We buy equipment for a group of public rehabilitation hospitals, by open tender.
Our physiotherapists need a powered standing wheelchair with a harness: it takes a seated patient to the gym, raises them to standing, and supports them while they practise walking.

1. Quantity: 300 a year.
2. Patients weigh up to 100 kg. The harness must rise at least 350 mm within 40 s, and hold at any height.
3. The patient's back must keep the same lean throughout the lift.
4. A standing patient walks inside the chair. Leave at least 400 mm clear between its sides at knee height, and nothing behind the legs that stops a step.
5. Patients come from a bed or another chair, so the chair must drive up to them with its front open, at least 300 mm wide.
6. Width when driving straight: no more than 690 mm, for our older doorways.
7. Drive: at least 5 km/h, ramps of 1 in 10 with the patient seated, and 20 mm thresholds. Drive power is 500 W in all, on 25.2 V, which our chargers suit.
8. One charge covers 8 km and 20 lifts. The battery comes off for charging.
9. If power fails, the wheels must brake, the patient must not sink, and one helper must be able to lower them without bearing their weight.
10. Mass ready for use: no more than 32 kg, so that two porters can load it into a van.
11. Hard surfaces are wiped with disinfectant daily. Harness and cushions come off without tools.
12. Our own technicians do repairs with hand keys. Wheels and bearings must be of common sizes.
13. We aim at a delivered price of 6,000 euros.

The designer's answer:

## What the loads come to

With a 100 kg patient and the 36.9 kg that this layout comes to, the wheels carry 1,343 N. I take the seated centre of mass 300 mm ahead of the rear axle.

Four cases size the chair:
- The lift, with 981 N on the harness.
- A patient who pushes up on the front ends of the armrests.
- A patient who sits on the seat's front edge.
- A castor that meets a kerb while both drives give their peak of 40 N m: 2 × 40 / 0.127 = 630 N.

## A base that opens at the front

A frame with a fixed front bar would be stiffer, but it can't drive up to a bed. So each side is a beam that rises at 38° from the drive wheel, with a leg down to the castor. One tube joins the sides at the rear, and a hinged gate closes the front.

If one castor loses the floor, that rear tube must carry 1,343 × 0.3 / 2 = 200 N m in twist. A closed box of 40 × 26 × 1.5 mm sees about 71 MPa. An open channel of that wall would fail many times over. At the edges of the tube's 16 mm nut holes, though, the stress peaks at about 4 × 71 = 284 MPa, past this alloy's yield of about 215: the tube needs a thicker wall or a stronger alloy, since smaller holes would peak about as high. Without the screws' friction, the two 5 mm dowels at each end would carry 200 / 0.028 = 7.1 kN each, or 364 MPa, so larger or harder ones are to be worked out.

The beams are 65 × 25 × 2 mm aluminium tube. The same tube in steel would add 2.2 kg for the pair, and the mass limit is already the hardest item.

## Raising the patient and clearing the seat away

A seat that tilts up would stay behind the thighs and stop a step. A single actuator in the middle would stand in the walking space. I therefore lift the whole back frame, with armrests, backrest and overhead arms, on two side arms 455 mm long. They swing from 17° below level to 38° above it, and the harness rises 455 × (sin 38° + sin 17°) = 413 mm.

A back frame fixed to these arms would tilt the patient by 55°. Two parallel rods in each arm, 30 mm either side of the pivots, keep it level. A push of 490 N on an armrest, 410 mm ahead of the pivot, leaves about 188 N m a side after the actuator's share. Over a lever of 53 mm that is 3.5 kN in each rod. I estimate that the rods buckle at about 6 kN; this is to be tested.

The seat needs no motor. Its rails hinge on the back frame, and a 205 mm link ties each to the top of a leg. As the frame rises, the seat swings from 6° nose-up to 88° below level. It then hangs about 130 mm behind the harness line, with its lower edge 515 mm above the floor.

A patient on the front edge pulls each link with 490 × 492 / 183 = 1.3 kN, and each actuator with nearly 0.9 kN. The actuator's tube is therefore pinned to its piston, metal to metal. The slotted rails are 8 mm 7075, since 6061 would yield at the slots.

## Force at the lift screws

The worst place is the top. There the harness rises 1.69 mm for each millimetre of rod, so each rod carries 981 × 1.69 / 2 = 830 N, and about 910 N with the moving frame. That is only 9% inside the 1,000 N rating, and a patient who hangs some 30 mm to one side uses it up. The rating needed for an uneven load is to be worked out.

A 12 × 2 mm trapezoidal screw then needs 910 × 0.0055 × tan(3.3° + 8.8°) = 1.07 N m. The bought motor gives 0.8 N m at 420 rpm. Gears of 18 and 30 teeth, with an idler between, make that about 1.27 N m after losses. The 280 mm stroke takes 33 s.

The lead angle of 3.3° locks the screw, so the lift holds without a brake. A ball screw would need one. For a power failure, an 8 mm hexagon key turns each pinion by hand.

The rod loads its upper stud 62 mm out from the side plate. At 1,000 N its 18 mm root, bored 7 mm, sees 111 MPa, well within hardened steel.

## Holding the harness upright

Each overhead arm tapers from 16 mm at its hinge to 9 mm at the hooks. Half the patient's weight gives about 48 MPa at its last window. Sideways sway is worse, so a 28 mm bar ties the two arms together. I estimate 140 MPa at 10° of sway; this is to be tested.

Sprung pins lock the arms and the backrest. Eccentric stops are set with the pins home, so that the pins still find their holes despite the scatter of laser-cut edges.

## Wheels, ramps and kerbs

Two bought 250 W gearmotors use the allowed 500 W. At 125 rpm a 254 mm tyre gives 6.0 km/h. A 1 in 10 ramp with 2% rolling drag asks 161 N, or 10.2 N m a wheel against 17 rated. At a 20 mm threshold the drive wheels ask 28 N m each, from the 40 N m peak. They climb on its edge, 68 mm ahead of the axle and 107 mm below it, so the tyres need a friction of 68 / 107 = 0.64. Spring brakes close when power goes.

At the kerb the castor stem's bearings, 36 mm apart, see 3.4 and 2.8 kN, against static ratings of 3.75 and 2.85. Both margins are under a tenth, and a kerb taken at speed hits harder: larger bearings may be needed, once that impact is calculated. Two dowels in each leg take the kerb's moment in the leg's plane off the castor block's screws.

The castor forks are bent from 8 mm sheet. A 6 mm crown would see about 200 MPa at the kerb, just past its yield of 193; at 8 mm that is 200 × (6 / 8)² = 113 MPa, still to be tested. The crown is wide enough for the stem's washer to lie flat between the bends.

## Fitting it into 690 mm

The layers lie in narrow lanes, which overlap only where the pieces never meet. From the middle plane outward, the seat rails lie at 212 to 220 mm, the uprights at 221.5 to 229.5, the side plates at 243 to 255, the beams at 243 to 268 and the lift arms at 266 to 291. Wheels and actuators share the outermost lane. The hub caps make the chair 685 mm wide. When it drives forward, the castors trail, and the ends of through bolts would point outward, 350 mm from the middle. That would make 700 mm, so a screw sunk flush into each side of the fork holds the axle instead. With 303 mm to the stem and 35 for half the fork, the castors then take 338 mm a side, or 676 in all.

## Making 300 a year

Casting dies and welding fixtures would weigh on the price at this volume. The beams are sawn from stock sections, the flat pieces are laser cut and drilled in jigs, and the blocks are milled. Dowels locate the base's main joints: the first sits in a reamed hole and the second in a slot, so hole spacing can scatter without forcing the parts. Foot plates and actuator rims are moulded, because their ribs and bosses would be slow to mill. Drives, wheels, joystick, controller and battery are bought.

## Power and leads

The battery holds 25.2 × 15.6 = 393 Wh. Eight kilometres against 27 N take about 120 Wh at half efficiency, and twenty lifts and lowerings about 45 Wh.

The electronics sit in a box on the rear tube, sealed along its seams and ends. One lead goes to each gearmotor. One runs inside each beam to its actuator, where a clip keeps the moving length off the seat link. The hand control's lead runs through the right beam and lift arm. Keyed plugs part them all. The joystick's power key stops both wheels and lift.

## Assembly and service

The rear tube comes first, then each complete side, castors, gate, foot plates and box. The back frame is built round the seat and pinned to the lift arms. The actuators slide on to their studs before the pads, cushions and harness go on. Either comes off once its lead is unplugged and its outer plate and two retaining screws are out. Screws and nuts fit hand keys. Slotted screws would need a screwdriver and circlips their pliers, so screws with a six-lobed socket hold the actuator covers, and a screw and washer hold each castor stem.

## Check against the brief

- **Lift:** met by calculation for a centred patient: 413 mm in 33 s, with self-locking screws. Endurance is to be tested.
- **Constant lean:** met, at 9° back.
- **Walking space:** width met at knee height, with 459 mm between screw heads. Near the floor, castors turned inward leave only 338 mm. Behind the harness line at full lift, the hanging seat stands about 130 mm away at thigh height and the electronics box about 155 mm at shin height. With the arms 10° lower, the seat is only about 50 mm away, so a long step may touch either: to be tested. A step must meet nothing, so this part is missed: the overhead arms must carry the hooks further forward; how far, and what that does to their stress and the seated patient's lean, is to be worked out.
- **Front opening:** width met, 336 mm at its tightest, with a castor turned in. The open gate points forward, about 390 mm past its hinge and 200 mm above the floor, so whether it passes a bed is to be tested.
- **Width:** met, at 685 mm over the hub caps. Driving forward, the castor forks make 676. Even with the gate shut, its latch's long slot lets the legs spread by up to 7 mm under a patient, which makes 683 there: to be measured under load. A castor turned outward reaches 437 mm from the middle.
- **Speed, power and voltage:** met.
- **Ramp and threshold:** enough torque by calculation; grip and stability are to be tested.
- **Range:** to be tested; the calculation uses under half the battery. The battery slides off after a key is turned.
- **Power failure:** met for the self-locking screws. The brakes close, but must hold 1,343 × 0.1 × 0.127 / 2 = 8.5 N m a wheel on the ramp; their supplier must confirm that torque. Lowering by hand is slow, at 233 turns a side for the full stroke, and a lone helper must keep changing sides. The drag of the motor's own gears on the key is to be tested.
- **Mass:** missed, about 36.9 kg against 32. I know no cheap way to shed 4.9 kg, so I ask the buyer: would about 37 kg do, with the 2.3 kg battery taken off for loading?
- **Cleaning:** met for the cushions and harness, which come off by hand. The frame is anodised. Splash resistance is to be tested, as is the ABS covers' resistance to disinfectant.
- **Repairs:** common sizes met, with 608, 6002 and 6202 bearings and 10 and 8 inch wheels. Hand keys alone: missed, since a bearing puller is needed too; may it stay?
- **Price:** not costed, which must be done before release. Bought drives, stock sections and screwed joints serve it.

Two more weak spots remain. With the gate open, the legs spread by an estimated 5 to 7 mm under a patient, so the latch has a ramp and a long slot. The main switch sits behind the patient, out of reach.

## Too little room to step

The model that follows doesn't have the hooks' longer reach yet. That holds up its release, as do the rear tube and its dowels, the lift's rating for an uneven load, the costing and the answer on mass.

design.py (build123d, millimetres) builds the pieces and their assembly, and ends with product, the parts list, where each made piece names the folder of its shop programs. Its other words: bodies: what moves as one, the first standing still; joins: how the copies of a body hold; joints: a tree, each at 0 in the pose drawn; stops: copies that meet at the end of a range; loops: pins that close a linkage; couples: gears, screws, belts and cables; followers: pushed along until they touch; rolls: how it runs on the floor; cables: drawn only; order: each copy with the way it comes from, and how far; show: about six seconds of the product at work; along: threaded on before the wire is fixed; carries: the load of its use; yearly: how many are made in a year; spec: the ratings, loads, sizes and flows of such a product; drives: what moves each axis; tools: tool points with their payload; tolerances: datums, sizes and fits that matter, by piece. Part 1 of 5:

FILE: design.py
"""X runs forward from the rear axle and y to the user's left. A size that ends in _Y is a distance
from the middle plane. A frame is a point and an angle in the side view."""
import contextlib
import functools
import math

from build123d import *


RIGHT, LEFT = -1, 1
SIDES = {RIGHT: "right", LEFT: "left"}


def polar(point, length, angle):
    return point[0] + length * math.cos(math.radians(angle)), point[1] + length * math.sin(math.radians(angle))


def bearing_of(a, b):
    return math.degrees(math.atan2(b[1] - a[1], b[0] - a[0]))


def spot(frame, u=0.0, v=0.0):
    """A point of a frame, in the side view."""
    return polar(polar(frame[0], u, frame[1]), v, frame[1] + 90)


def seen_from(frame, point):
    """The u and v of a point of the side view."""
    return polar((0, 0), math.dist(frame[0], point), bearing_of(frame[0], point) - frame[1])


def meet(a, ra, b, rb):
    """The point ra from a and rb from b, to the right of the way from a to b."""
    d = math.dist(a, b)
    return polar(a, ra, bearing_of(a, b) - math.degrees(math.acos((ra * ra + d * d - rb * rb) / (2 * ra * d))))


def grid(centre, du, dv):
    return [(centre[0] + i * du / 2, centre[1] + j * dv / 2) for i in (-1, 1) for j in (-1, 1)]


# Threads and standard parts
PITCH = {3: 0.5, 4: 0.7, 5: 0.8, 6: 1, 8: 1.25, 10: 1.5, 12: 1.75, 14: 1.5, 16: 1.5}
CLEAR = {3: 3.4, 4: 4.5, 5: 5.5, 6: 6.6, 8: 9, 12: 12.5}
KEY_SIZE = {3: 2.5, 4: 3, 5: 4, 6: 5, 8: 6}
CAP_HEAD = {3: 5.5, 4: 7, 5: 8.5, 6: 10, 8: 13}  # ISO 4762
BUTTON_HEAD = {3: 5.7, 4: 7.6, 5: 9.5, 6: 10.5, 8: 14}  # ISO 7380
SHOULDER = {6: (5, 9.5, 10, 4.5), 8: (6, 11, 13, 5.5), 10: (8, 13, 16, 7)}  # ISO 7379: thread, its length, head, its height
SHOULDER_PLAY, TIGHT, LEAD_IN = 0.15, 0.02, 0.5  # TIGHT comes off the seats of dowels and bearings
SLIP = 0.02  # goes on to the holes that a dowel slides into
SLOT_PLAY, SLOT_TRAVEL = 0.05, 0.4  # of two dowels, the second slides into a slot that points at the first: its play across, and its travel each way
WASHER = {5: (5.3, 10, 1), 6: (6.4, 12, 1.6), 8: (8.4, 16, 1.6), 12: (13, 24, 2.5)}  # ISO 7089
WIDE_WASHER = {5: (5.3, 15, 1.2), 6: (6.4, 18, 1.6), 8: (8.4, 24, 2)}  # ISO 7093
NUT_FLATS = {5: 8, 6: 10, 8: 13, 12: 18}
LOCK_NUT = {5: (4.7, 6.2), 6: (5.2, 7), 8: (6.8, 9.2), 12: (10.8, 14.4)}  # ISO 7040
BEARINGS = {608: (8, 22, 7), 6002: (15, 32, 9), 6202: (15, 35, 11)}
BUSH_FLANGE = {10: 18, 14: 22, 16: 24}
DRAFT = 0.75
STOP_SLACK = 0.05  # degrees by which the stops stand back; at a stop each latch pin faces its hole
CAM_D, CAM_THICK, CAM_THROW = 14, 8, 0.75  # each folding hinge's stop is an eccentric, turned up to its plate with the latch pins home and then clamped
HINGE_PLAY = 0.5  # at each side of the backrest and of the overhead arms
PLATE, THICK_PLATE = 8, 12  # uprights, rails and brackets; side plates, lugs and motor plates

WORLD = ((0, 0), 0)

# Drive wheels
TYRE_D, TYRE_WIDTH, RIM_D, WHEEL_Y = 254, 58, 180, 308
SPOKES, SPOKE_WIDTH, TREAD_BLOCKS, HUB_D, HUB_CAP_D = 3, 44, 48, 76, 58
AXLE = (0, TYRE_D / 2)
SHAFT_D, HUB_FROM, HUB_TO, WHEEL_KEY = 17, -10, 14, (5, 22)

# Beams, from the rear axle up to the knees
BEAM = (AXLE, 38)
BEAM_FROM, BEAM_TO, BEAM_DEPTH, BEAM_WIDTH, BEAM_WALL, BEAM_Y = 74, 682, 65, 25, 2, 243
BLOCK, BLOCK_Y = 20, BEAM_Y + BEAM_WALL  # plate of the knees and plugs
TONGUE_DEPTH = BEAM_DEPTH - 2 * BEAM_WALL - 0.6
LEG_AT, BRACKET_AT = 622, 134
LEG_SCREWS = grid((LEG_AT, 0), 30, 38)
BRACKET_SCREWS = grid((BRACKET_AT, 0), 36, 38)
FRAME_DOWEL, BRACKET_DOWEL = (6, 24), (6, 20)  # two locate each leg, and two each bracket
LEG_DOWELS, BRACKET_DOWELS = ([(u, k * 20.5) for k in (-1, 1)] for u in (LEG_AT, BRACKET_AT))
PLUG_SCREWS, PLUG_Y, PLUG_BASE, PLUG_PRONG = (-19, 19), BLOCK_Y + BLOCK / 2, BEAM_FROM + 26, 10
KNEE_BORE, KNEE_FLOOR, PRONG = 12, 3, 13
DRAIN_HOLES = [(159, 10), (192, 10)]
CABLE_OUT, GROMMET_HOLE, LIFT_PLUG_ANGLE = 490, 16, 45

# Gearmotors, in the beam's frame
MOTOR_AT, MOTOR_D, MOTOR_Y, GEARBOX_Y, GEARBOX_TO, BRAKE_Y = (0, 45), 104, 188, 246, 277, 158
STAGE_1, STAGE_2 = (4.5, 27), (7.5, 40)  # pitch radii, 32:1 in all
CLUSTER_AT = meet(MOTOR_AT, sum(STAGE_1) + 0.5, (0, 0), sum(STAGE_2) + 0.5)
MOTOR_FOOT = BEAM_FROM - THICK_PLATE
MOTOR_SCREWS = grid((43, 217), 46, 18)

# Anti-tip rollers
ROLLER_AT, ROLLER_D, ROLLER_WIDTH, ROLLER_Y = (-170, 72), 70, 20, 228
TIP_TUBE_D, TIP_WALL, TIP_TUBE = 22, 2, (-130, 76)
TIP_LATCH_X, TIP_SLOT = 56, 5.2  # a ring-pull pin on the inner side; opposite it a screw in a slot keys the tube and stops it
HOLDER_SCREWS, HOLDER_TOP, HOLDER_END, HOLDER_MOUTH = (-56, -78), -38, -90, -24
HOLDER_HEIGHT, HOLDER_BARREL, HOLDER_PAD, HOLDER_WEB, HOLDER_SEAT = 28, 26, 38, 14, 24  # all but the first are widths
HOLDER_FLUTE = (-12, 32, 12, 0.6)  # from, to, width and depth
CLEVIS_WIDTH, CLEVIS_HEIGHT, CLEVIS_LENGTH, CLEVIS_PIN = 30, 28, 68, 54
TIP_TRAVEL = HOLDER_MOUTH - ROLLER_AT[0] - CLEVIS_LENGTH

# Front legs and castors
LEG_PLATE, LEG, LEG_HORN = 14, 10, 7  # its thickness between beam and castor block, at their seats, and above the beam
LEG_Y, LEG_CORNER, LEG_STEP, LEG_HORN_RUN = BEAM_Y - LEG, 7, 0.5, (45, 252)
LEG_TOP, GATE_AT = (255, 669), (796, 198)
LEG_SLOTS = [((364, 601), (392, 584), 20), ((414, 571), (452, 547), 24)]  # behind the actuator the leg is solid, where the seat link sweeps over it
LEG_WINDOWS = [[(505, 470), (538, 498), (592, 456)], [(549, 444), (605, 404), (622, 441)], [(608, 392), (676, 391), (630, 431)],
               [(643, 376), (689, 339), (703, 374)], [(696, 329), (751, 326), (713, 363)], [(727, 313), (763, 279), (774, 310)]]
STEM_X, STEM_Y, CASTOR_BLOCK_Z, CASTOR_BLOCK_HEIGHT = 714, 303, 234, 44
CASTOR_SCREWS_HIGH, CASTOR_SCREWS_LOW = [(773, 265), (798, 265)], [(777, 246), (798, 246)]
CASTOR_DOWELS, CASTOR_DOWEL, CASTOR_DOWEL_GRIP = [(785, 269), (787, 241)], (8, 20), 11  # they take a kerb's moment off the screws
CASTOR_BOSS, CASTOR_BOSS_RISE = 42, 7
LOWER_BEARING, UPPER_BEARING, UPPER_BEARING_AT, BEARING_SHOULDER = 6202, 6002, 37, 28
STEM_D, STEM_TAP, STEM_COLLAR, STEM_FLATS, CASTOR_WALL, CASTOR_THREAD = 15, (6, 16), 5, 24, 4, 12
CASTOR_D, CASTOR_WIDTH, CASTOR_RIM_D, TRAIL = 196, 45, 110, 36
FORK_TOP = CASTOR_BLOCK_Z - STEM_COLLAR
FORK_DROP = FORK_TOP - CASTOR_D / 2
FORK_SHEET, FORK_STRIP, FORK_CROWN, FORK_GAP, FORK_KINK, FORK_TAIL = 8, 33, 54, 54, 43, 34
FORK_BEND = 1.5 * FORK_SHEET  # inside radius; between the bends the crown is flat under the whole washer
CASTOR_HUB = 40
AXLE_SCREW, AXLE_SUNK, AXLE_HEAD = (5, 12), 3.5, 11.24  # the castor axle's sunk screws, how deep its ends lie in the fork, and the countersinks' width

# Gate and foot plates
GATE_PIN_Y, GATE_WIDTH, GATE_HEIGHT, GATE_TONGUE = 213, 20, 28, 12
GATE_LATCH_Y = 185  # the ring hangs clear of the castor's sweep
GATE_STOP = (-GATE_WIDTH / 2 - CAP_HEAD[5] / 2 - (GATE_PIN_Y + GATE_LATCH_Y) * math.radians(STOP_SLACK), -3)
GATE_WALL, GATE_TOP, GATE_DOWEL, GATE_SWING, FOOT_SWING = 2, 3, 9, 105, 90
GATE_SLOT, GATE_TIP, GATE_ROOT = (1, -8, 8.4), 18, 24  # from, to and width: under a user the open legs spread by 5 to 7, and the pin still drops in
GATE_NOSE, GATE_RAMP, GATE_LIFT = 18, 13.5, {1: 8, -1: 2.5}  # the bar's free end then hangs 5 to 6.5 low, and the upper ramp lifts it
FOOT_TILT, FOOT_THICK, FOOT_HEEL, FOOT_TOE, FOOT_WIDTH, FOOT_HINGE_Y, FOOT_BLOCK, FOOT_PIN = 10, 18, 40, 105, 215, 220, (-15, 25), 70
FOOT_BOW, FOOT_GUARD = (14, 500), (31, 54, 8)  # the toe's bow and its radius; the raised edge's start, end and height
FOOT_EDGE = 5  # the gate's rear edge lies so far behind the plates' hinges
FOOT = (spot(((GATE_AT[0] - GATE_WIDTH / 2, GATE_AT[1] + GATE_HEIGHT / 2), FOOT_TILT), FOOT_EDGE, FOOT_THICK / 2), FOOT_TILT)

# Lift arms
LIFT_PIVOT, ARM_LENGTH, LIFT_NOW, LIFT_LOW, LIFT_HIGH = (516, 740), 455, 28, -17, 38
ARM_DEPTH, ARM_WIDTH, ARM_WALL, ARM_Y, HEAD_NECK, CAP = 85, 25, 1.5, 266, 43, 1.5
HEAD_FLOOR, HEAD_TONGUE, HEAD_SCREWS, CAP_SCREW = 4, 26, [(52, -14), (52, 14)], (-33, 0)
HEAD_DOWELS, HEAD_GAP, HEAD_PLAY = [(60, -14), (60, 14)], 0.2, 0.4  # the dowels set the arm's length, not the saw cut
LEVEL_RADIUS, LEVEL_ROD, LEVEL_EYE, LEVEL_PIN, LEVEL_BUSH, LEVEL_SLEEVE, GLIDER = 30, (18, 9, 6), 18, (10, 40), 7, 12, (6, 21.4)  # the rod's belly, neck and thickness
GLIDER_HOLE, GLIDERS = 5.9, (145, ARM_LENGTH - 145)
PIVOT_D, PIVOT_BUSH, PIVOT_BOSS = 14, 12, 24
LEVEL_ANGLE = 90 - (LIFT_LOW + LIFT_HIGH) / 2
LEVEL_SWING = (LIFT_HIGH - LIFT_LOW) / 2 + 1
ARM = (LIFT_PIVOT, 180 - LIFT_NOW)

# Back frame; its origin is the arms' rear pivot
BACK = (spot(ARM, ARM_LENGTH), 9)
SIDE_Y, HUB_THICK, HUB_DISC_D = 243, 10, 84
SIDE_MIDDLE, SIDE_FACE, LUG_Y = SIDE_Y + THICK_PLATE / 2, SIDE_Y + THICK_PLATE, SIDE_Y - THICK_PLATE
HUB_SCREWS, HUB_HOLES, SIDE_WINDOW = [(26, -2), (-28, 0)], [(16, (12, -20)), (13, (26, 16))], (30, 52, 10, (-8, 85))
SEAT_HINGE, FRAME_TUBE = (-12, -10), (-20, 24)
UPRIGHT_X = -18
FOLD_PIVOT, LATCH_AT, LUG_SCREW = (UPRIGHT_X, 128), (UPRIGHT_X, 82), (UPRIGHT_X, 47)
ARMREST_LOW, ARMREST_TOP, ARMREST_NOSE, ARMREST_SLOT, ARMREST_PITCH = 154, 196, 474, 8, 114
ARMREST_TAPER, ARMREST_TIP = (50, 430), 8  # its inner face falls away over this run, to this thickness
ARMREST_Y = SIDE_FACE - ARMREST_TIP / 2
SIDE_POCKET, SIDE_POCKET_DEPTH = [(-30, 150, 6), (-2, 150, 6), (-2, 188, 6), (-30, 188, 20)], 8  # in the inner face
PAD_FROM, PAD_THICK, PAD_WIDTH, PAD_Y, PAD_SCREWS, STRIP = 117, 23, 46, 263, (225, 339), (244, 40, 1.5)
JOYSTICK_X, JOYSTICK_Y, KEYPAD_X, SHELF, SHELF_SCREWS = 586, 258, 515, 6, (355, 459)
JOYSTICK_SCREWS, KEYPAD_SCREWS = [(-22, 0), (16, 0)], [(0, -9), (0, 9)]
WRAP_WIDTH, WRAPS = 74, (67, 181, 295, 403)

# Backrest and overhead arms, in the back frame
UPRIGHT_WIDTH, BACK_BARS, UPRIGHT_SLOTS, BAR_D = 32, (210, 360), (250, 323, 396), 16
TOP_BAR_D, TOP_BAR_WALL, TOP_PLUG = 28, 1.2, 20  # under its grip; it holds both arms upright against a sway
UPRIGHT_Y = LUG_Y - HINGE_PLAY - 1 - PLATE  # a bush's flange, 1 thick, lies at each hinge
OVER_ROOT, OVER_TIP, OVER_TAPER = 16, 9, (60, 450)  # the arm's thickness at the hinge and at the hooks; its inner face falls away over this run
OVER_FACE = UPRIGHT_Y - 1 - HINGE_PLAY
OVER_Y = OVER_FACE - OVER_ROOT
FOLD_REACH = (UPRIGHT_WIDTH + CAM_D) / 2
FOLD_STOP = (UPRIGHT_X + FOLD_REACH * (1 + math.radians(STOP_SLACK)), FOLD_PIVOT[1] - FOLD_REACH)
FOLD_CAM = (polar(FOLD_STOP, CAM_THROW, -90), 90)  # its screw, and the way from there to its middle
OVER_HINGE, OVER_WIDTH, OVER_LEAN, OVER_SHANK = (-81, 509), 38, 73, 477
OVER_TAIL, OVER_TAIL_ANGLE, OVER_TAIL_WIDTH = 55, -42, 26
OVER_SLOTS, OVER_SLOT_PITCH, OVER_HOLES, OVER_HOLE_D, OVER_HOLE_SINK = 7, 60, (80, 131, 182), 20, 2
OVER_FOLD = 270 - OVER_LEAN
OVER_STOP_X = (OVER_WIDTH + CAM_D) / 2  # the tail meets this cam one way, the stowed shank the other
OVER_STOP_ANGLE = math.radians(OVER_TAIL_ANGLE - STOP_SLACK)
OVER_STOP = (OVER_STOP_X, OVER_STOP_X * math.tan(OVER_STOP_ANGLE) - (OVER_TAIL_WIDTH + CAM_D) / 2 / math.cos(OVER_STOP_ANGLE))
OVER_CAM = (polar(spot((OVER_HINGE, 0), *OVER_STOP), CAM_THROW, OVER_TAIL_ANGLE), OVER_TAIL_ANGLE + 180)
GRIP_D = 34
BAR_WALL, BAR_PLUG, BAR_FLANGE, BOND = 1.5, 25, 1.5, 0.1  # each bar is a tube with a threaded plug bonded into either end
BACK_CUSHION, BACK_CUSHION_FROM = (343, 410, 56, 56), 62  # length, width, thickness at each end

# Seat
RAIL_Y, RAIL_WIDTH, RAIL_DROP, RAIL_KNEE, SEAT_BARS = 212, 27, -107, 72, (87, 197, 318, 426)
SEAT_LINK, LINK_WIDTH, LINK_THICK, POST_FLATS = 205, 32, 5, 16
LINK_PIN = (SEAT_BARS[2], RAIL_DROP)
SEAT_CUSHION, SEAT_CUSHION_FROM, SEAT_STRAPS = (428, 410, 63, 53), 62, (146, 262, 374)
COVER, BACKING, WEBBING = 0.6, 0.3, 2
SEAT_RIBS, BACK_RIBS = (8, 16), (5, 28)  # count and height of each board's ribs
BOARD_SHEET, BOARD_WALL, BOARD_INSET, BOARD_EDGE, BOARD_RADIUS, BOARD_DRAFT = 1.5, 1, 5.5, 11, 3, 5  # forming thins the sheet to the wall
CUSHION_DECK = 0.75
LINK_END = meet(spot(BACK, *SEAT_HINGE), math.hypot(*LINK_PIN), LEG_TOP, SEAT_LINK)
SEAT = (spot(BACK, *SEAT_HINGE), bearing_of(spot(BACK, *SEAT_HINGE), LINK_END) - bearing_of((0, 0), LINK_PIN))

# Lap belt, buckled across the foot of the backrest; s runs forward from its anchors' screws
LAP = (spot(BACK, *HUB_SCREWS[0]), BACK[1] + 22)
LAP_WIDTH, LAP_THICK, LAP_BEND, LAP_PLATE, LAP_BAR, LAP_FRAME = 38, 1.2, 0.5, 2, 5, 47
ANCHOR_EYE, ANCHOR_REACH = 22, 29
LAP_BUCKLE, LAP_BUCKLE_S, LAP_BAR_Y, LAP_BUTTON = (62, 20), 42, 45, (12, 6, 30)

# Actuators: u runs up the tube from the lower pivot, v toward the motor
ACTUATOR_AT, ACTUATOR_Y, STUD_D, STUD_COLLAR, STUD_JOURNAL = 541, 317, 16, 20, 14
TOP_STUD_D, TOP_STUD_FLATS, TOP_STUD_FLANGE, TOP_STUD_BORE = 18, 24, 5, (7, 80)
TUBE_PLAY, PISTON_PLAY, SPIGOT_LEAD = 0.3, 0.4, 1  # a side, for the scatter of extruded bores


def rod_end_at(lift):
    return spot((polar(LIFT_PIVOT, ARM_LENGTH, 180 - lift), BACK[1]), *FOLD_PIVOT)


def actuator_length(lift):
    return math.dist(spot(BEAM, ACTUATOR_AT), rod_end_at(lift))


ACTUATOR = (spot(BEAM, ACTUATOR_AT), bearing_of(spot(BEAM, ACTUATOR_AT), rod_end_at(LIFT_NOW)))
OUTER_TUBE, INNER_TUBE, TUBE_WALL, OUTER_TO, INNER_LENGTH = 38, 32, 1.2, 436, 366
COLLAR, COLLAR_SKIRT, COLLAR_TOP, ROD_END, ROD_END_LENGTH = 43, 7, 8, 40, 30
HOUSING, HOUSING_PLATE, HOUSING_WALL, PIVOT_PLUG = 44, 1, 2.5, (16, 20)  # the plug's hole and head
HOUSING_SCREWS, LOBE_SCREW = [(167, 28), (74, 72), (-13, 27), (23, -35)], (166, -31)
DECK_AT, DECK, DECK_SPIGOT, DECK_FROM, DECK_TO, YOKE_SCREWS, DECK_SIDE_SCREWS = 30, 10, 20, -29, 71, (-24, 64), (-15, 19)
MODULE, PINION_TEETH, IDLER_TEETH, SCREW_TEETH, GEAR_AT, GEAR_FACE, BACKLASH = 1, 18, 23, 30, 20, 7.5, 0.1
IDLER_V = MODULE * (IDLER_TEETH + SCREW_TEETH) / 2
LIFT_MOTOR_V = IDLER_V + MODULE * (IDLER_TEETH + PINION_TEETH) / 2
LIFT_MOTOR_SCREWS = grid((0, 0), 22.6, 22.6)
LEAD_D, LEAD, LEAD_TO, THRUST = 12, 2, 386, (8, 19, 7)  # a lead angle of 3.3 degrees, which locks itself
LEAD_FROM = DECK_AT + DECK + DECK_SPIGOT - 3 + THRUST[2]
GUIDE, PISTON, NUT_D, NUT_LENGTH, NUT_FLANGE, NUT_SCREWS = 14, 22, 18, 30, 4, grid((0, 0), 22, 22)
PISTON_BORE, PISTON_PIN, PISTON_PINS = 16, (4, INNER_TUBE), [(k * 11.25, 16) for k in (-1, 1)]  # one on each side of the screw, right through piston and tube
YOKE = 16
# Without power, a hexagon key of 8 in each pinion winds the user down: 233 turns a side for the whole stroke
CRANK_NOSE, CRANK_SOCKET, CRANK_HOLE, CRANK_SLEEVE, CRANK_PLUG_AT, CRANK_SEAT = (14, 7), (8.1, 5), 10, 14, -27.5, 8
ROD_END_SPIGOT, ROD_END_CHAMFER, ROD_BUSH, ROD_GROOVE = 22, 1.5, 21, 7.7
REED, REED_REACH = (4, 10, 24), 16  # a reed opens when the magnet comes so near its middle, so each stands so far beyond its end of the stroke
HOME_AT, LIMIT_AT = (round(actuator_length(lift) - ROD_END_LENGTH / 2 - INNER_LENGTH - GUIDE / 2 + k * REED_REACH) for lift, k in ((LIFT_LOW, -1), (LIFT_HIGH, 1)))

# Electronics box and battery, in the beam's frame
CROSS_BEAM, CROSS_WALL, CROSS_AT = (40, 26), 1.5, (131, 109)
CROSS_SCREWS, CROSS_DOWELS, CROSS_DOWEL = grid(CROSS_AT, 29, 15), [(CROSS_AT[0] + k * 14, CROSS_AT[1]) for k in (-1, 1)], (5, 20)
CROSS_PINS, CROSS_PIN, CROSS_PLAY = (-7.5, 7.5), (5, CROSS_BEAM[1]), 0.2  # two pins lock each bonded plug in the tube
BRACKET, BRACKET_WIDTH, BRACKET_TOP = PLATE, 68, 128
BRACKET_Y = BEAM_Y - BRACKET
BOX_WIDTH, BOX_HEIGHT, BOX_LENGTH, BOX_WALL, BOX_END, BOX_CORNER = 162, 78, 416, 1.5, 1.5, 6
BOX_GROOVE, BOX_TONGUE, BOX_SEAL, GASKET, GASKET_SQUEEZE = (2, 3.5), (1.4, 2), (1.8, 2), 1, 0.2  # width and depth
BOX = (spot(BEAM, 127, CROSS_AT[1] + CROSS_BEAM[1] / 2), BEAM[1])
BOX_BOLT_U = CROSS_AT[0] - 127
BOX_PORT, BOX_BOSS = 3.8, 6.6  # the end screws lie so far in from each corner, and their bosses reach so far
BOX_SCREWS = grid((0, BOX_HEIGHT / 2), BOX_WIDTH - 2 * BOX_PORT, BOX_HEIGHT - 2 * BOX_PORT)
BOX_BOLTS, LIFT_SOCKET, HAND_SOCKET, MOTOR_SOCKET = (-188, 0, 188), (60, 188), (37, 188), (-32, 189)
PLUG, MOTOR_PLUG, PLUG_NOSE, PLUG_ELBOW = (10, (8, 8), 22), (17, (14, 14), 28), 10, 10  # body, nose and length; the small one passes every hole of its way
HAND_PLUG = (10, (9.5, 5), 22)  # its flat nose is too wide for a lift socket, and its socket too narrow for a lift plug
MOTOR_SOCKET_HOLE, SOCKET_SQUEEZE = 22, (1.2, 0.2)  # on its neck and on its plug's nose
CONTROLLER, CONTROLLER_Y, CONTROLLER_SCREWS = (110, 150, 36), -88, grid((0, 0), 96, 136)
PCB, PCB_Y, PCB_HOLES, STANDOFF = (84, 110, 1.6), 100, grid((0, 0), 74, 100), 8
PCB_PLUGS = {"supply": (0, -46), "right lift": (34, -26), "left lift": (34, 26), "keypad": (-34, -10), "controller": (-34, -34)}
SWITCH_AT, SWITCH_CUT = (-53, 60), (30, 14)
BATTERY, BATTERY_U, BATTERY_FROM = (82, 89, 330), 16, -150
MOUNT_SCREWS, MOUNT_LEAD, MOUNT_HOLE, BATTERY_CAP = (-100, 100), -160, 12, 24
LOCK_AT = (44, -BATTERY_FROM - BATTERY[2] + 52)  # height, and place along the battery

# Harness
HOOK_LENGTH, HOOK_WIRE, HOOK_BOW, HOOK_EYE, RING_D, RING_WIRE = 92, 8, 16, 10, 41, 5
HARNESS_Y = OVER_FACE - OVER_TIP / 2
HOOK_HOLE = spot(BACK, *polar(polar(OVER_HINGE, OVER_SHANK, OVER_LEAN), OVER_HOLES[-1], 0))
HOOK_INSIDE = HOOK_BOW - HOOK_WIRE / 2  # it lies on both edges of its hole
HOOK_TOP = (HOOK_HOLE[0], HOOK_HOLE[1] - (OVER_HOLE_D - HOOK_WIRE) / 2 + HOOK_INSIDE - math.sqrt(HOOK_INSIDE ** 2 - (OVER_TIP / 2 - OVER_HOLE_SINK) ** 2))
RING_AT = (HOOK_TOP[0], HOOK_TOP[1] - HOOK_LENGTH + (HOOK_WIRE + RING_WIRE) / 2 - RING_D / 2)
VEST_FROM, VEST_TO, VEST_LOW, VEST_HIGH, VEST_THICK, VEST_BEND = 152, 338, 1092, 1410, 0.6, 25
VEST_GAP, VEST_PAD, VEST_BELTS = 250, 4, (1170, 1330)  # the belts draw it in from 1190 round to 900
VEST_HEM, HANGER_LEAN = 25, 1.6
STRAP, STRAP_WIDTH, BUCKLE_STRAP, BUCKLE_BAR = 1.5, 30, 110, (5, 3)
LADDER_SPAN, RELEASE_SPAN = 12, 52  # from the bar that a strap is sewn round to the bar that one is drawn round
RISERS = {"Front strap": (16, 12, 300), "Rear strap": (-16, -2, 290)}  # its place on the hanger, its lean and its length
RISERS_FROM = 140  # below the ring
LEG_STRAP_AT, LEG_STRAP_TILT, LEG_PAD, CUFF = (165, 1188), 16, (8, 70), (76, 70, 94)  # the cuff's width, depth and length
LOOP_SWING = 60  # how far a leg loop can be pushed forward and up


# ---------------------------------------------------------------- sketches and features

UP, DOWN = (0, 0, 1), (0, 0, -1)
ON_FLOOR = (Align.CENTER, Align.CENTER, Align.MIN)
CUT = Mode.SUBTRACT


def outline(*corners):
    """A face through corners (x, y) or (x, y, radius)."""
    points, ends = [Vector(*c[:2]) for c in corners], []
    for k, corner in enumerate(corners):
        here, radius = points[k], corner[2] if len(corner) > 2 else 0
        back, on = (points[k - 1] - here).normalized(), (points[(k + 1) % len(points)] - here).normalized()
        half = math.radians(back.get_angle(on)) / 2
        reach = radius / math.tan(half)
        ends.append((here + back * reach, here + (back + on).normalized() * radius * (1 / math.sin(half) - 1) if radius else None, here + on * reach))
    edges = []
    for k, (start, middle, end) in enumerate(ends):
        if middle is not None:
            edges.append(Edge.make_three_point_arc(start, middle, end))
        if (ends[(k + 1) % len(ends)][0] - end).length > 1e-4:
            edges.append(Edge.make_line(end, ends[(k + 1) % len(ends)][0]))
    return Face(Wire(edges))


def taut(*circles):
    """The face inside a string drawn anticlockwise round circles (x, y, radius); it passes outside one of negative radius."""
    ways = []
    for a, b in zip(circles, (*circles[1:], circles[0])):
        ways.append(bearing_of(a, b) - 90 + math.degrees(math.asin((a[2] - b[2]) / math.dist(a[:2], b[:2]))))
    edges = []
    for k, c in enumerate(circles):
        come, go, after = ways[k - 1], ways[k], circles[(k + 1) % len(circles)]
        if c[2]:
            turn = (go - come) % 360 - (360 if c[2] < 0 else 0)
            edges.append(Edge.make_three_point_arc(*(polar(c, c[2], come + turn * f) for f in (0, 0.5, 1))))
        edges.append(Edge.make_line(polar(c, c[2], go), polar(after, after[2], go)))
    return Face(Wire(edges))


def slot(a, b, width):
    return taut((*a, width / 2), (*b, width / 2))


def disc(d, at=(0, 0)):
    return Face(Wire.make_circle(d / 2, Plane((*at, 0))))


def oblong(length, width, radius=0, at=(0, 0), angle=0):
    return outline(*[(*spot((at, angle), i * length / 2, j * width / 2), radius) for i, j in ((-1, -1), (1, -1), (1, 1), (-1, 1))])


def hexagon(flats):
    return outline(*[polar((0, 0), flats / math.sqrt(3), 60 * k) for k in range(6)])


def beside(path, by, radius=0, thickness=0):
    """The corners of a path, moved to its left, each with the radius that it then has. A corner's third number is its own inside radius."""
    ways = [bearing_of(a, b) for a, b in zip(path, path[1:])]
    corners = [polar(path[0], by, ways[0] + 90)]
    for point, come, go in zip(path[1:], ways, ways[1:]):
        turn = (go - come + 180) % 360 - 180
        middle = (point[2] if len(point) > 2 else radius) + thickness / 2
        corners.append((*polar(point, by / math.cos(math.radians(turn / 2)), come + turn / 2 + 90), middle - by * math.copysign(1, turn)))
    return [*corners, polar(path[-1], by, ways[-1] + 90)]


def bent_strip(path, thickness, radius):
    """The section of a strip along a path of corners, bent to that inside radius."""
    return outline(*beside(path, thickness / 2, radius, thickness), *beside(path, -thickness / 2, radius, thickness)[::-1])


def lining(path, thickness, radius, pad):
    """The path of a pad that lies against a strip's right side."""
    return [(*c[:2], *[r - pad / 2 for r in c[2:]]) for c in beside(path, -(thickness + pad) / 2, radius, thickness)]


def raise_(face, low, high, mode=Mode.ADD, plane=Plane.XY):
    """Extrudes a sketch from one height of a plane to another."""
    extrude(plane.offset(low) * face, amount=high - low, dir=plane.z_dir, mode=mode)


def drafted(face, half, mode=Mode.ADD):
    """Extrudes a sketch both ways from a mould's parting plane, with draft."""
    extrude(face, amount=half, dir=UP, both=True, taper=-DRAFT if mode == CUT else DRAFT, mode=mode)


def spin(*profile, mode=Mode.ADD):
    """Revolves corners (radius, z) about z."""
    revolve(Plane.XZ * outline(*profile), Axis.Z, mode=mode)


def through(d, *spots):
    with Locations(*spots):
        Hole(d / 2)


def lead_in(at, along, d):
    add(Solid.make_cone(d / 2 + 2 * LEAD_IN, d / 2 - LEAD_IN, 3 * LEAD_IN, Plane(at, z_dir=along).offset(-LEAD_IN)), mode=CUT)


def reamed(d, thickness, *spots):
    """Reamed holes through a plate, chamfered on both faces."""
    through(d, *spots)
    for at in spots:
        lead_in((*at, 0), UP, d)
        lead_in((*at, thickness), DOWN, d)


def dowel_slot(d, first, second):
    return slot(*[polar(second, k * SLOT_TRAVEL, bearing_of(first, second)) for k in (-1, 1)], d + SLOT_PLAY)


def dowel_seats(thickness, *pairs, chamfered=False):
    """Through a wall or plate, for each pair of dowels (d, first, second): a reamed hole that places it, and a slot that keeps it from turning."""
    for d, first, second in pairs:
        bore((*first, 0), UP, d + SLIP, thickness)
        raise_(dowel_slot(d, first, second), 0, thickness, CUT)
        for z, way in ((0, UP), (thickness, DOWN)) if chamfered else ():
            lead_in((*first, z), way, d + SLIP)
            lead_in((*second, z), way, d + SLOT_PLAY + 2 * SLOT_TRAVEL)


def bore(at, along, d, depth, start=0.0):
    add(Solid.make_cylinder(d / 2, depth - start, Plane(at, z_dir=along).offset(start)), mode=CUT)


def drilled(at, along, d, depth):
    """A blind hole that ends in the drill's point."""
    point = d / 2 / math.tan(math.radians(59))
    add(Plane(at, z_dir=along) * Solid.revolve(Plane.XZ * outline((0, -0.5), (d / 2, -0.5), (d / 2, depth), (0, depth + point)), 360, Axis.Z), mode=CUT)


def tapped(at, along, d, depth):
    """A blind thread; its core hole goes two pitches further."""
    drilled(at, along, round(d - PITCH[d] + 0.01, 1), depth + 2 * PITCH[d])
    bore(at, along, d, depth, -0.5)


def socket(d, top, depth):
    raise_(hexagon(d), top - depth, top, CUT)


# ---------------------------------------------------------------- standard parts

def shank(d, length):
    return [(0, -length), (0.4 * d, -length), (d / 2, 0.1 * d - length)]


def make_cap_screw(d, length):
    head = CAP_HEAD[d] / 2
    with BuildPart() as screw:
        spin(*shank(d, length), (d / 2, 0), (head, 0), (head, 0.9 * d), (0.9 * head, d), (0, d))
        socket(KEY_SIZE[d], d, 0.55 * d)
    return screw.part


def make_button_screw(d, length):
    head, high = BUTTON_HEAD[d] / 2, 0.55 * d
    with BuildPart() as screw:
        spin(*shank(d, length), (d / 2, 0), (head, 0), (head, 0.2 * high), (0.72 * head, 0.78 * high, 0.6 * d), (0.42 * head, high), (0, high))
        socket(0.62 * d, high, 0.6 * high)
    return screw.part


def make_sunk_screw(d, length):
    with BuildPart() as screw:
        spin(*shank(d, length), (d / 2, -0.62 * d), (1.12 * d, 0), (0, 0))
        socket(0.62 * d, 0, 0.4 * d)
    return screw.part


def make_set_screw(d, length):
    with BuildPart() as screw:
        spin(*shank(d, length), (d / 2, 0), (0, 0))
        socket(d / 2, 0, 0.4 * length)
    return screw.part


def make_tapping_screw(d, length):
    with BuildPart() as screw:
        spin((0, -length), (0.3, -length), (d / 2, 0.8 * d - length), (d / 2, 0), (0.95 * d, 0), (0.95 * d, 0.45 * d), (0.62 * d, 0.83 * d), (0, 0.83 * d))
        for angle in (0, 60, 120):  # a six-lobed socket
            raise_(slot(polar((0, 0), 0.3 * d, angle), polar((0, 0), -0.3 * d, angle), 0.34 * d), 0.4 * d, d, CUT)
    return screw.part


def make_shoulder_screw(d, length):
    """Its origin is where the shoulder seats."""
    thread, reach, head, high = SHOULDER[d]
    top = length + SHOULDER_PLAY
    with BuildPart() as screw:
        spin(*shank(thread, reach), (thread / 2, 0), (d / 2 - 0.02, 0), (d / 2 - 0.02, top), (head / 2, top), (head / 2, top + high - 0.5), (head / 2 - 0.5, top + high), (0, top + high))
        socket(d / 2, top + high, 0.6 * high)
    return screw.part


def make_ring(inside, outside, length):
    with BuildPart() as ring:
        Cylinder(outside / 2, length, align=ON_FLOOR)
        Hole(inside / 2)
    return ring.part


def make_nut(d, flats_high, high):
    with BuildPart() as nut:
        raise_(hexagon(NUT_FLATS[d]), 0, flats_high)
        if high > flats_high:
            raise_(disc(0.9 * NUT_FLATS[d]), flats_high, high)
        Hole(d / 2)
    return nut.part


def make_dowel(d, length):
    with BuildPart() as pin:
        Cylinder(d / 2, length, align=ON_FLOOR)
        chamfer(pin.edges().filter_by(GeomType.CIRCLE), d / 10)
    return pin.part


def make_bush(d, length):
    """Flanged plain bush; the flange, 1 thick, seats on z = 0."""
    with BuildPart() as bush:
        spin((d / 2 + 0.02, 1), (BUSH_FLANGE[d] / 2, 1), (BUSH_FLANGE[d] / 2, 0), (d / 2 + 1, 0), (d / 2 + 1, 1.4 - length), (d / 2 + 0.8, 1 - length), (d / 2 + 0.02, 1 - length))
    return bush.part


def make_race(number, outer):
    """The inner ring carries the row of balls, which runs in the outer ring's groove."""
    d, outside, width = BEARINGS[number]
    r, play = d / 2 + 0.16 * (outside - d), 0.03 * outer
    row = [(r + 0.3 * outer, 0), (r + 0.3 * outer, width / 4 - play), (r + 0.7 + play, width / 4 - play)]
    row += [(x, width - z) for x, z in row[::-1]]
    back = outside / 2 if outer else d / 2
    with BuildPart() as ring:
        spin(*row, (back, width), (back, 0))
    return ring.part


def make_key(width, length, round_ends):
    with BuildPart() as key:
        raise_(slot((0, width / 2), (0, length - width / 2), width) if round_ends else oblong(width, length, 0, (0, length / 2)), 0, width)
    return key.part


DETENT_D, DETENT_LENGTH, DETENT_BALL, DETENT_TRAVEL = 8, 18, 4.5, 1.5


def make_detent_body():
    """Its face is z = 0; the lip there is rolled in over the ball."""
    r, ball = DETENT_D / 2, DETENT_BALL / 2
    with BuildPart() as body:
        spin((0, -DETENT_LENGTH), (r - 0.6, -DETENT_LENGTH), (r, 0.6 - DETENT_LENGTH), (r, -0.6), (r - 0.6, 0), (ball - 0.03, 0), (ball - 0.03, -0.3), (ball + 0.05, -0.3), (ball + 0.05, -11), (0, -11))
        socket(4, 3.2 - DETENT_LENGTH, 3.2)
    return body.part


def make_detent_ball():
    with BuildPart() as ball:
        with Locations((0, 0, DETENT_TRAVEL - DETENT_BALL / 2)):
            Sphere(DETENT_BALL / 2)
    return ball.part


def make_grommet(hole, inside, wall):
    """The wall lies from z = 0 up to its flange; the lip at the other end is pushed through."""
    r, flange = hole / 2, hole / 2 + wall + 0.5
    with BuildPart() as grommet:
        spin((inside / 2, -2), (r, -2), (r + wall / 2, -0.6), (r + wall / 2, 0), (r, 0), (r, wall), (flange, wall), (flange, wall + 1.2), (flange - 0.8, wall + 2), (inside / 2 + 0.6, wall + 2), (inside / 2, wall + 1.4))
    return grommet.part


def nose_section(nose, less=0.0):
    """A plug's nose, round or flat."""
    width, thick = (size - less for size in nose)
    return disc(width) if width == thick else slot(((thick - width) / 2, 0), ((width - thick) / 2, 0), thick)


def make_socket(hole, nose, wall, from_flange):
    """It is pressed into its wall, which squeezes its neck, and its plug enters at the flange or at the lip."""
    r, neck, flange, back = hole / 2, (hole + SOCKET_SQUEEZE[0]) / 2, hole / 2 + 2.5, PLUG_NOSE + 4
    low, high = (wall + 2 - back, wall + 2) if from_flange else (-2, back - 2)
    with BuildPart() as body:
        spin((0, -2), (r, -2), (neck + 0.5, -0.6), (neck + 0.5, 0), (neck, 0), (neck, wall), (flange, wall), (flange, wall + 1.2), (flange - 0.8, wall + 2), (0, wall + 2))
        raise_(disc(hole - 3), low, high)
        raise_(nose_section(nose, SOCKET_SQUEEZE[1]), 0, PLUG_NOSE + 0.5, CUT, Plane((0, 0, high if from_flange else low), x_dir=(1, 0, 0), z_dir=DOWN if from_flange else UP))
    return body.part


def make_plug(sizes, angled):
    """Its shoulder is z = 0; the cable leaves along z, or along x."""
    d, nose, length = sizes
    with BuildPart() as plug:
        top = PLUG_ELBOW + d / 2 + 1 if angled else length
        spin((0, 0), (d / 2, 0), (d / 2, top - 1), (d / 2 - 1, top), (0, top))
        raise_(nose_section(nose), -PLUG_NOSE, 0)
        chamfer(plug.edges().group_by(Axis.Z)[0], LEAD_IN)
        if angled:
            raise_(disc(d - 2, (0, PLUG_ELBOW)), 0, length, plane=Plane.YZ)
    return plug.part


PLUNGER_THREAD, LONG_PLUNGER_THREAD, PLUNGER_PIN, PLUNGER_TRAVEL, PLUNGER_TAPER = 7.5, OVER_ROOT - 0.5, 8, 10.5, (0.8, 3)


def make_plunger_body(length):
    with BuildPart() as body:
        raise_(disc(14), -length, 0)
        raise_(hexagon(17), 0, 5)
        raise_(disc(12), 5, 18)
        raise_(disc(PLUNGER_PIN), -length, PLUNGER_TRAVEL - 2, CUT)
        Hole(2.05)
    return body.part


def make_plunger_pin(length):
    tip, r = -length - PLUNGER_TRAVEL, PLUNGER_PIN / 2 - 0.05
    with BuildPart() as pin:
        spin((0, tip), (r - PLUNGER_TAPER[0], tip), (r, tip + PLUNGER_TAPER[1]), (r, -2), (2, -2), (2, 18), (4, 18), (4, 24), (3, 25), (0, 25))
        with Locations(Location((0, 0, 33), (90, 0, 0))):
            Torus(11.5, 1.2)
    return pin.part


# ---------------------------------------------------------------- base frame

BEAM_SEATS = [(FRAME_DOWEL[0], *LEG_DOWELS), (BRACKET_DOWEL[0], *BRACKET_DOWELS)]
LEG_SEATS = [(FRAME_DOWEL[0], *[spot(BEAM, *at) for at in LEG_DOWELS]), (CASTOR_DOWEL[0], *CASTOR_DOWELS)]
BRACKET_SEATS = [(BRACKET_DOWEL[0], *BRACKET_DOWELS), (CROSS_DOWEL[0], *CROSS_DOWELS)]


def make_right_beam():
    """z = 0 is its inner face."""
    with BuildPart() as beam:
        section = oblong(BEAM_DEPTH, BEAM_WIDTH, BEAM_WALL, (0, BEAM_WIDTH / 2)) - oblong(BEAM_DEPTH - 2 * BEAM_WALL, BEAM_WIDTH - 2 * BEAM_WALL, 0, (0, BEAM_WIDTH / 2))
        raise_(section, BEAM_FROM, BEAM_TO, plane=Plane.YZ)
        through(STUD_D, (ACTUATOR_AT, 0))
        for at in LEG_SCREWS + BRACKET_SCREWS:
            bore((*at, 0), UP, CLEAR[6], BEAM_WALL + 1)
        dowel_seats(BEAM_WALL, *BEAM_SEATS)
        bore((BRACKET_AT, 0, 0), UP, GROMMET_HOLE, BEAM_WALL + 1)
        for at, d in [((CABLE_OUT, 0), GROMMET_HOLE), *[(at, 5) for at in DRAIN_HOLES]]:
            bore((*at, BEAM_WIDTH), DOWN, d, BEAM_WALL + 1)
    return beam.part


def make_left_beam():
    return mirror(make_right_beam(), Plane.XY)


def make_beam_plug():
    end, half = BRACKET_AT + 26, TONGUE_DEPTH / 2
    with BuildPart() as plug:
        raise_(outline((BEAM_FROM, -half), (end, -half, 2), (end, -12.5, 2), (BEAM_FROM + 8, -12.5, 8), (BEAM_FROM + 8, 12.5, 8), (end, 12.5, 2), (end, half, 2), (BEAM_FROM, half)), 0, BLOCK)
        raise_(oblong(2 * (end - PLUG_BASE), BEAM_DEPTH, 0, (end, 0)), PLUG_PRONG, BLOCK, CUT)
        through(6, *BRACKET_SCREWS)
        through(FRAME_DOWEL[0] - TIGHT, *BRACKET_DOWELS)
        for v in PLUG_SCREWS:
            tapped((BEAM_FROM, v, BLOCK / 2), (1, 0, 0), 8, 20)
    return plug.part


def make_knee():
    """The right one; z = 0 is its inner face. Its tongue lies in the beam; the cable passes between the tongue's prongs into the lowest window."""
    half, end, post = TONGUE_DEPTH / 2, LEG_SCREWS[0][0] - 9, (LIFT_PIVOT, 11)
    with BuildPart() as knee:
        tongue = [(*spot(BEAM, u, v), r) for u, v, r in [(BEAM_TO, BEAM_DEPTH / 2, 0), (BEAM_TO, half, 0), (end, half, 2), (end, 11, 2), (BEAM_TO - 6, 11, 8), (BEAM_TO - 6, -11, 8),
                                                        (end, -11, 2), (end, -half, 2), (BEAM_TO, -half, 0), (BEAM_TO, -BEAM_DEPTH / 2, 0)]]
        shape = outline(*tongue, (590, 546, 36), (*spot(post, 28, 40), 17), (*spot(post, -28, 40), 17), (519.5, 578, 5))
        windows = [outline((526, 579, 5), (559, 532, 5), (580, 550, 24), (571, 592, 5), (524, 587, 4.2)), outline((523, 596, 6), (569, 602, 6), (559, 650, 6), (514, 645, 6)),
                   outline((512, 655, 6), (557, 660, 6), (549, 699, 6), (504, 692, 6))]
        reliefs = [disc(9, spot(BEAM, BEAM_TO - 4.5, v)) for v in (-half, half)]
        raise_(shape - windows - reliefs, 0, BLOCK)
        raise_(oblong(60, BEAM_DEPTH, 0, spot(BEAM, end + 29), BEAM[1]), PRONG, BLOCK, CUT)
        for corners in ([(-23, -18), (-13, -18), (-13, 4), (-4, 20), (-1, 35), (-23, 35)], [(23, 14), (13, 14), (13, -4), (4, -20), (1, -35), (23, -35)]):  # under the arm's head
            raise_(outline(*[(*spot(post, *c), 4.5) for c in corners]), KNEE_FLOOR, BLOCK, CUT)
        through(6, *[spot(BEAM, *at) for at in LEG_SCREWS])
        through(FRAME_DOWEL[0] - TIGHT, *[spot(BEAM, *at) for at in LEG_DOWELS])
        reamed(LEVEL_PIN[0] - TIGHT, BLOCK, *level_pins(LIFT_PIVOT))
        through(8, LIFT_PIVOT)
        bore((*spot(BEAM, BEAM_TO - 10), BLOCK / 2), (*polar((0, 0), 1, BEAM[1]), 0), KNEE_BORE, 24)
    return knee.part


def make_left_knee():
    return mirror(make_knee(), Plane.XY)

def level_pins(centre, tilt=0):
    return [polar(centre, r, LEVEL_ANGLE - tilt) for r in (LEVEL_RADIUS, -LEVEL_RADIUS)]


def leg_faces():
    """Where the leg's outer face is lowered, to what thickness, and the way in which each step runs."""
    low, high = LEG_HORN_RUN
    return {"beam's seat": (oblong(400, 400, 0, spot(BEAM, LEG_AT, 200 - BEAM_DEPTH / 2 - LEG_STEP), BEAM[1]), LEG, BEAM[1]),
            "castor block's seat": (oblong(200, 200, 0, (GATE_AT[0], CASTOR_BLOCK_Z + CASTOR_BLOCK_HEIGHT + LEG_STEP - 100)), LEG, 0),
            "horn": (oblong(400, high - low, 0, spot(BEAM, LEG_AT, (low + high) / 2), BEAM[1]), LEG_HORN, BEAM[1])}


def make_leg():
    """The right one; z = 0 is its inner face."""
    with BuildPart() as leg:
        shape = outline((232, 668, 16), (400, 541, 300), (540, 436, 600), (700, 313, 300), (752, 268, 60), (778, 222, 30), (778, 181, 16), (812, 181, 16), (812, 280, 14),
                        (690, 398, 900), (545, 506, 600), (400, 602, 900), (250, 695, 16))
        windows = [oblong(math.dist(a, b) + 14, w, 8, ((a[0] + b[0]) / 2, (a[1] + b[1]) / 2), bearing_of(a, b)) for a, b, w in LEG_SLOTS]
        raise_(shape - windows - [outline(*[(*c, LEG_CORNER) for c in corners]) for corners in LEG_WINDOWS], 0, LEG_PLATE)
        for zone, thickness, _ in leg_faces().values():
            raise_(zone, thickness, LEG_PLATE, CUT)
        through(CLEAR[6], *[spot(BEAM, *at) for at in LEG_SCREWS], *CASTOR_SCREWS_HIGH, *CASTOR_SCREWS_LOW, GATE_AT)
        through(8, LEG_TOP)
        dowel_seats(LEG, *LEG_SEATS, chamfered=True)
        reamed(4 - TIGHT, LEG, (GATE_AT[0], GATE_AT[1] + GATE_DOWEL))
    return leg.part


def make_left_leg():
    return mirror(make_leg(), Plane.XY)


def make_box_bracket():
    with BuildPart() as bracket:
        height = BRACKET_TOP + BEAM_DEPTH / 2
        shape = oblong(BRACKET_WIDTH, height, 3, (BRACKET_AT, BRACKET_TOP - height / 2))
        raise_(shape - [oblong(44, 20, 7, (BRACKET_AT, v)) for v in (49, 78)] - disc(GROMMET_HOLE + 9, (BRACKET_AT, 0)), 0, BRACKET)
        through(CLEAR[6], *BRACKET_SCREWS)
        through(CLEAR[5], *CROSS_SCREWS)
        dowel_seats(BRACKET, *BRACKET_SEATS)
    return bracket.part


CROSS_BORE = [size - 2 * CROSS_WALL for size in CROSS_BEAM]
CROSS_PIN_Y = BRACKET_Y - BLOCK / 2


def make_cross_beam():
    with BuildPart() as beam:
        raise_(oblong(*CROSS_BEAM, CROSS_WALL) - oblong(*CROSS_BORE), -BRACKET_Y, BRACKET_Y)
        for u, y in grid((0, 0), CROSS_PINS[1] - CROSS_PINS[0], 2 * CROSS_PIN_Y):
            bore((u, -CROSS_BEAM[1], y), (0, 1, 0), CROSS_PIN[0] - TIGHT, 2 * CROSS_BEAM[1])  # one reamer goes through tube and plug
        for y in BOX_BOLTS:
            bore((0, 0, y), (0, 1, 0), CLEAR[6], CROSS_BEAM[1])
            bore((0, 0, y), (0, -1, 0), 16, CROSS_BEAM[1])  # for the nut's socket
    return beam.part


def make_cross_plug():
    with BuildPart() as plug:
        raise_(oblong(*[size - 2 * CROSS_PLAY for size in CROSS_BORE], 2), 0, BLOCK)
        for d, spots in ((5, CROSS_SCREWS), (CROSS_DOWEL[0] - TIGHT, CROSS_DOWELS)):
            through(d, *[(u - CROSS_AT[0], v - CROSS_AT[1]) for u, v in spots])
        for u in CROSS_PINS:
            bore((u, -CROSS_BEAM[1], BLOCK / 2), (0, 1, 0), CROSS_PIN[0] - TIGHT, 2 * CROSS_BEAM[1])
    return plug.part


def make_motor_plate():
    """x runs across the beam, y outward."""
    outer, half = BEAM_Y + BEAM_WIDTH, HOLDER_SEAT / 2
    with BuildPart() as plate:
        shape = outline((HOLDER_END, ROLLER_Y - half, 3), (-20, ROLLER_Y - half - 3, 20), (5, 200, 20), (74, 200, 4), (74, 234, 4), (38, 240, 10), (BEAM_DEPTH / 2 + 1, outer, 2), (-BEAM_DEPTH / 2 - 3, outer, 4), (HOLDER_END, ROLLER_Y + half, 3))
        raise_(shape - slot((-14, 231), (4, 231), 12) - disc(20, (43, 217)), 0, THICK_PLATE)
        through(CLEAR[6], *MOTOR_SCREWS)
        through(CLEAR[8], *[(v, PLUG_Y) for v in PLUG_SCREWS], *[(v, ROLLER_Y) for v in HOLDER_SCREWS])
    return plate.part


def make_tip_holder():
    """The right one: a barrel for the tube, and a web up to the motor plate. z = 0 is the tube's plane, and +z is outward."""
    z, half, high = ROLLER_AT[1], HOLDER_BARREL / 2, HOLDER_HEIGHT / 2
    top, toe = spot(BEAM, MOTOR_FOOT, HOLDER_TOP), spot(BEAM, MOTOR_FOOT, HOLDER_END)
    with BuildPart() as holder:
        raise_(outline((HOLDER_MOUTH, z - high, 2), (TIP_TUBE[1], z - high, 2), (toe[0], z + high), toe, top, (*spot(BEAM, MOTOR_FOOT - 10, HOLDER_TOP), 8), (22, z + high, 20), (HOLDER_MOUTH, z + high, 2)), -half, half)
        raise_(oblong(26, HOLDER_HEIGHT, 3, (TIP_LATCH_X, z)), -HOLDER_PAD / 2, HOLDER_PAD / 2)
        for low in (-half, HOLDER_WEB / 2):
            raise_(oblong(200, 80, 0, (TIP_LATCH_X, z + high + 40)), low, low + half - HOLDER_WEB / 2, CUT)
        start, end, width, depth = HOLDER_FLUTE
        for low in (-half, half - depth):
            raise_(slot((start, z), (end, z), width), low, low + depth, CUT)
        bore((HOLDER_MOUTH, z, 0), (1, 0, 0), TIP_TUBE_D + 0.3, toe[0] - HOLDER_MOUTH)
        for v in HOLDER_SCREWS:
            tapped((*spot(BEAM, MOTOR_FOOT, v), 0), (*polar((0, 0), -1, BEAM[1]), 0), 8, 15)
        bore((TIP_LATCH_X, z, 0), DOWN, 14, HOLDER_PAD)
        bore((TIP_LATCH_X, z, 0), UP, 5, HOLDER_PAD)
    return holder.part


def make_left_tip_holder():
    return mirror(make_tip_holder(), Plane.XY)


def make_tip_tube():
    """Its slot faces +z and its latch holes -z: both lie at the sides, where bending does not strain it."""
    stations = [(TIP_LATCH_X, 0), (TIP_LATCH_X - TIP_TRAVEL, 0)]
    with BuildPart() as tube:
        raise_(disc(TIP_TUBE_D) - disc(TIP_TUBE_D - 2 * TIP_WALL), *TIP_TUBE, plane=Plane.YZ)
        raise_(slot(*stations, TIP_SLOT), 0, TIP_TUBE_D, CUT)
        for at in stations:
            bore((*at, 0), DOWN, PLUNGER_PIN + 0.2, TIP_TUBE_D)
        bore((ROLLER_AT[0] + CLEVIS_PIN, -TIP_TUBE_D, 0), (0, 1, 0), 4.1, 2 * TIP_TUBE_D)
    return tube.part


def make_tube_plug():
    with BuildPart() as plug:
        r, grip = TIP_TUBE_D / 2, TIP_TUBE_D / 2 - TIP_WALL + 0.04
        spin((grip - 1.5, -9), (grip - 0.5, -9), (grip, -8), (grip, 0), (r - 0.1, 0), (r - 0.1, 2.5, 1), (0, 2.5), (0, 0.5), (grip - 1.5, 0.5))
    return plug.part


def make_tip_clevis():
    """z is the roller's axis."""
    with BuildPart() as clevis:
        half = CLEVIS_HEIGHT / 2
        raise_(outline((-half, -half, half), (CLEVIS_LENGTH, -half), (CLEVIS_LENGTH, half), (-half, half, half)), -CLEVIS_WIDTH / 2, CLEVIS_WIDTH / 2)
        raise_(oblong(ROLLER_D + 6, ROLLER_WIDTH + 0.6, 4.5), -half, half, CUT, Plane.XZ)
        through(8.1, (0, 0))
        drilled((CLEVIS_LENGTH, 0, 0), (-1, 0, 0), TIP_TUBE_D + 0.1, CLEVIS_LENGTH - ROLLER_D / 2)
        lead_in((CLEVIS_LENGTH, 0, 0), (-1, 0, 0), TIP_TUBE_D + 0.1)
        bore((CLEVIS_PIN, -half, 0), (0, 1, 0), 4 - TIGHT, CLEVIS_HEIGHT)
    return clevis.part


def make_roller():
    with BuildPart() as roller:
        r, w = ROLLER_D / 2, ROLLER_WIDTH / 2
        spin((4.05, -w), (9, -w), (10, -3), (20, -3), (22, -w), (r, -w, 8), (r, w, 8), (22, w), (20, 3), (10, 3), (9, w), (4.05, w))
    return roller.part


# ---------------------------------------------------------------- gearmotor: a bought unit, z outward from the middle plane

def gearbox_outline(inset):
    return taut((0, 0, 47 - inset), (*MOTOR_AT, 38 - inset), (*CLUSTER_AT, 34 - inset))


def make_gearmotor_case(side):
    r, ribs = MOTOR_D / 2, [polar(MOTOR_AT, MOTOR_D / 2 + 1, 30 + 60 * k) for k in range(6)]
    with BuildPart() as case:
        raise_(disc(MOTOR_D, MOTOR_AT), MOTOR_Y, GEARBOX_Y)
        for at in ribs:
            raise_(disc(10, at), MOTOR_Y + 4, GEARBOX_Y)
            raise_(disc(6.5, at), MOTOR_Y + 1, MOTOR_Y + 4)
            raise_(Pos(*at) * hexagon(3), MOTOR_Y + 1, MOTOR_Y + 3, CUT)
        raise_(oblong(24, 66, 3, (MOTOR_FOOT - 12, 43)), 200, 235)  # foot
        raise_(oblong(30, 14, 3, (0, MOTOR_AT[1] + r + 2)), 202, 232)  # terminal box
        raise_(gearbox_outline(0), GEARBOX_Y, GEARBOX_TO)
        raise_(disc(48), GEARBOX_Y - 10, WHEEL_Y + HUB_FROM - 2)
        for at in (MOTOR_AT, CLUSTER_AT):
            raise_(disc(24, at), GEARBOX_TO, GEARBOX_TO + 5)
        for angle in (-10, -60, -110, -160):
            raise_(oblong(24, 3, 0, polar((0, 0), 33, angle), angle), GEARBOX_TO, GEARBOX_TO + 4)
        raise_(disc(2 * r - 10, MOTOR_AT), MOTOR_Y + 8, GEARBOX_Y - 10, CUT)
        raise_(gearbox_outline(3), GEARBOX_Y + 3, GEARBOX_TO - 3, CUT)
        for low in (MOTOR_Y + 1, GEARBOX_Y - 10):
            raise_(disc(22, MOTOR_AT), low, low + 7, CUT)
        raise_(disc(12, MOTOR_AT), MOTOR_Y, GEARBOX_Y + 3, CUT)
        raise_(disc(8.06, CLUSTER_AT), GEARBOX_Y - 3, GEARBOX_TO + 3, CUT)
        for low in (GEARBOX_Y - 7, GEARBOX_TO + 2):
            raise_(disc(35), low, low + 10, CUT)
        raise_(disc(24), GEARBOX_Y - 8, WHEEL_Y, CUT)
        for v, y in MOTOR_SCREWS:
            bore((MOTOR_FOOT, v, y), (-1, 0, 0), 6, 14)
    return case.part if side == RIGHT else mirror(case.part, Plane.XY)


STACK = (203, 227)


def coil_sides():
    return [oblong(9, 8, 0, polar((0, 0), 37.5, 30 * k), 30 * k) for k in range(12)]


def make_stator():
    with BuildPart() as stator:
        raise_(disc(MOTOR_D - 10) - disc(58) - coil_sides() - [oblong(9, 2, 0, polar((0, 0), 29, 30 * k), 30 * k) for k in range(12)], *STACK)
    return stator.part


def make_windings():
    with BuildPart() as windings:
        for low in (STACK[0] - 6, STACK[1]):
            spin((32, low), (44, low), (44, low + 6), (32, low + 6))
        raise_(Sketch(coil_sides()), STACK[0] - 3, STACK[1] + 3)
    return windings.part


def make_rotor():
    with BuildPart() as rotor:
        spin((0, BRAKE_Y + 6), (4, BRAKE_Y + 6), (4, MOTOR_Y - 5), (22, MOTOR_Y - 5), (22, MOTOR_Y - 0.2), (4, MOTOR_Y - 0.2), (4, MOTOR_Y + 8), (6, MOTOR_Y + 8), (6, STACK[0] + 9), (23, STACK[0] + 9),
             (23, STACK[0]), (28.4, STACK[0]), (28.4, STACK[1]), (23, STACK[1]), (23, STACK[1] - 9), (6, STACK[1] - 9), (6, GEARBOX_Y - 10), (4, GEARBOX_Y - 10),
             (4, GEARBOX_Y + 3), (STAGE_1[0], GEARBOX_Y + 3), (STAGE_1[0], GEARBOX_Y + 12), (0, GEARBOX_Y + 12))
    return rotor.part
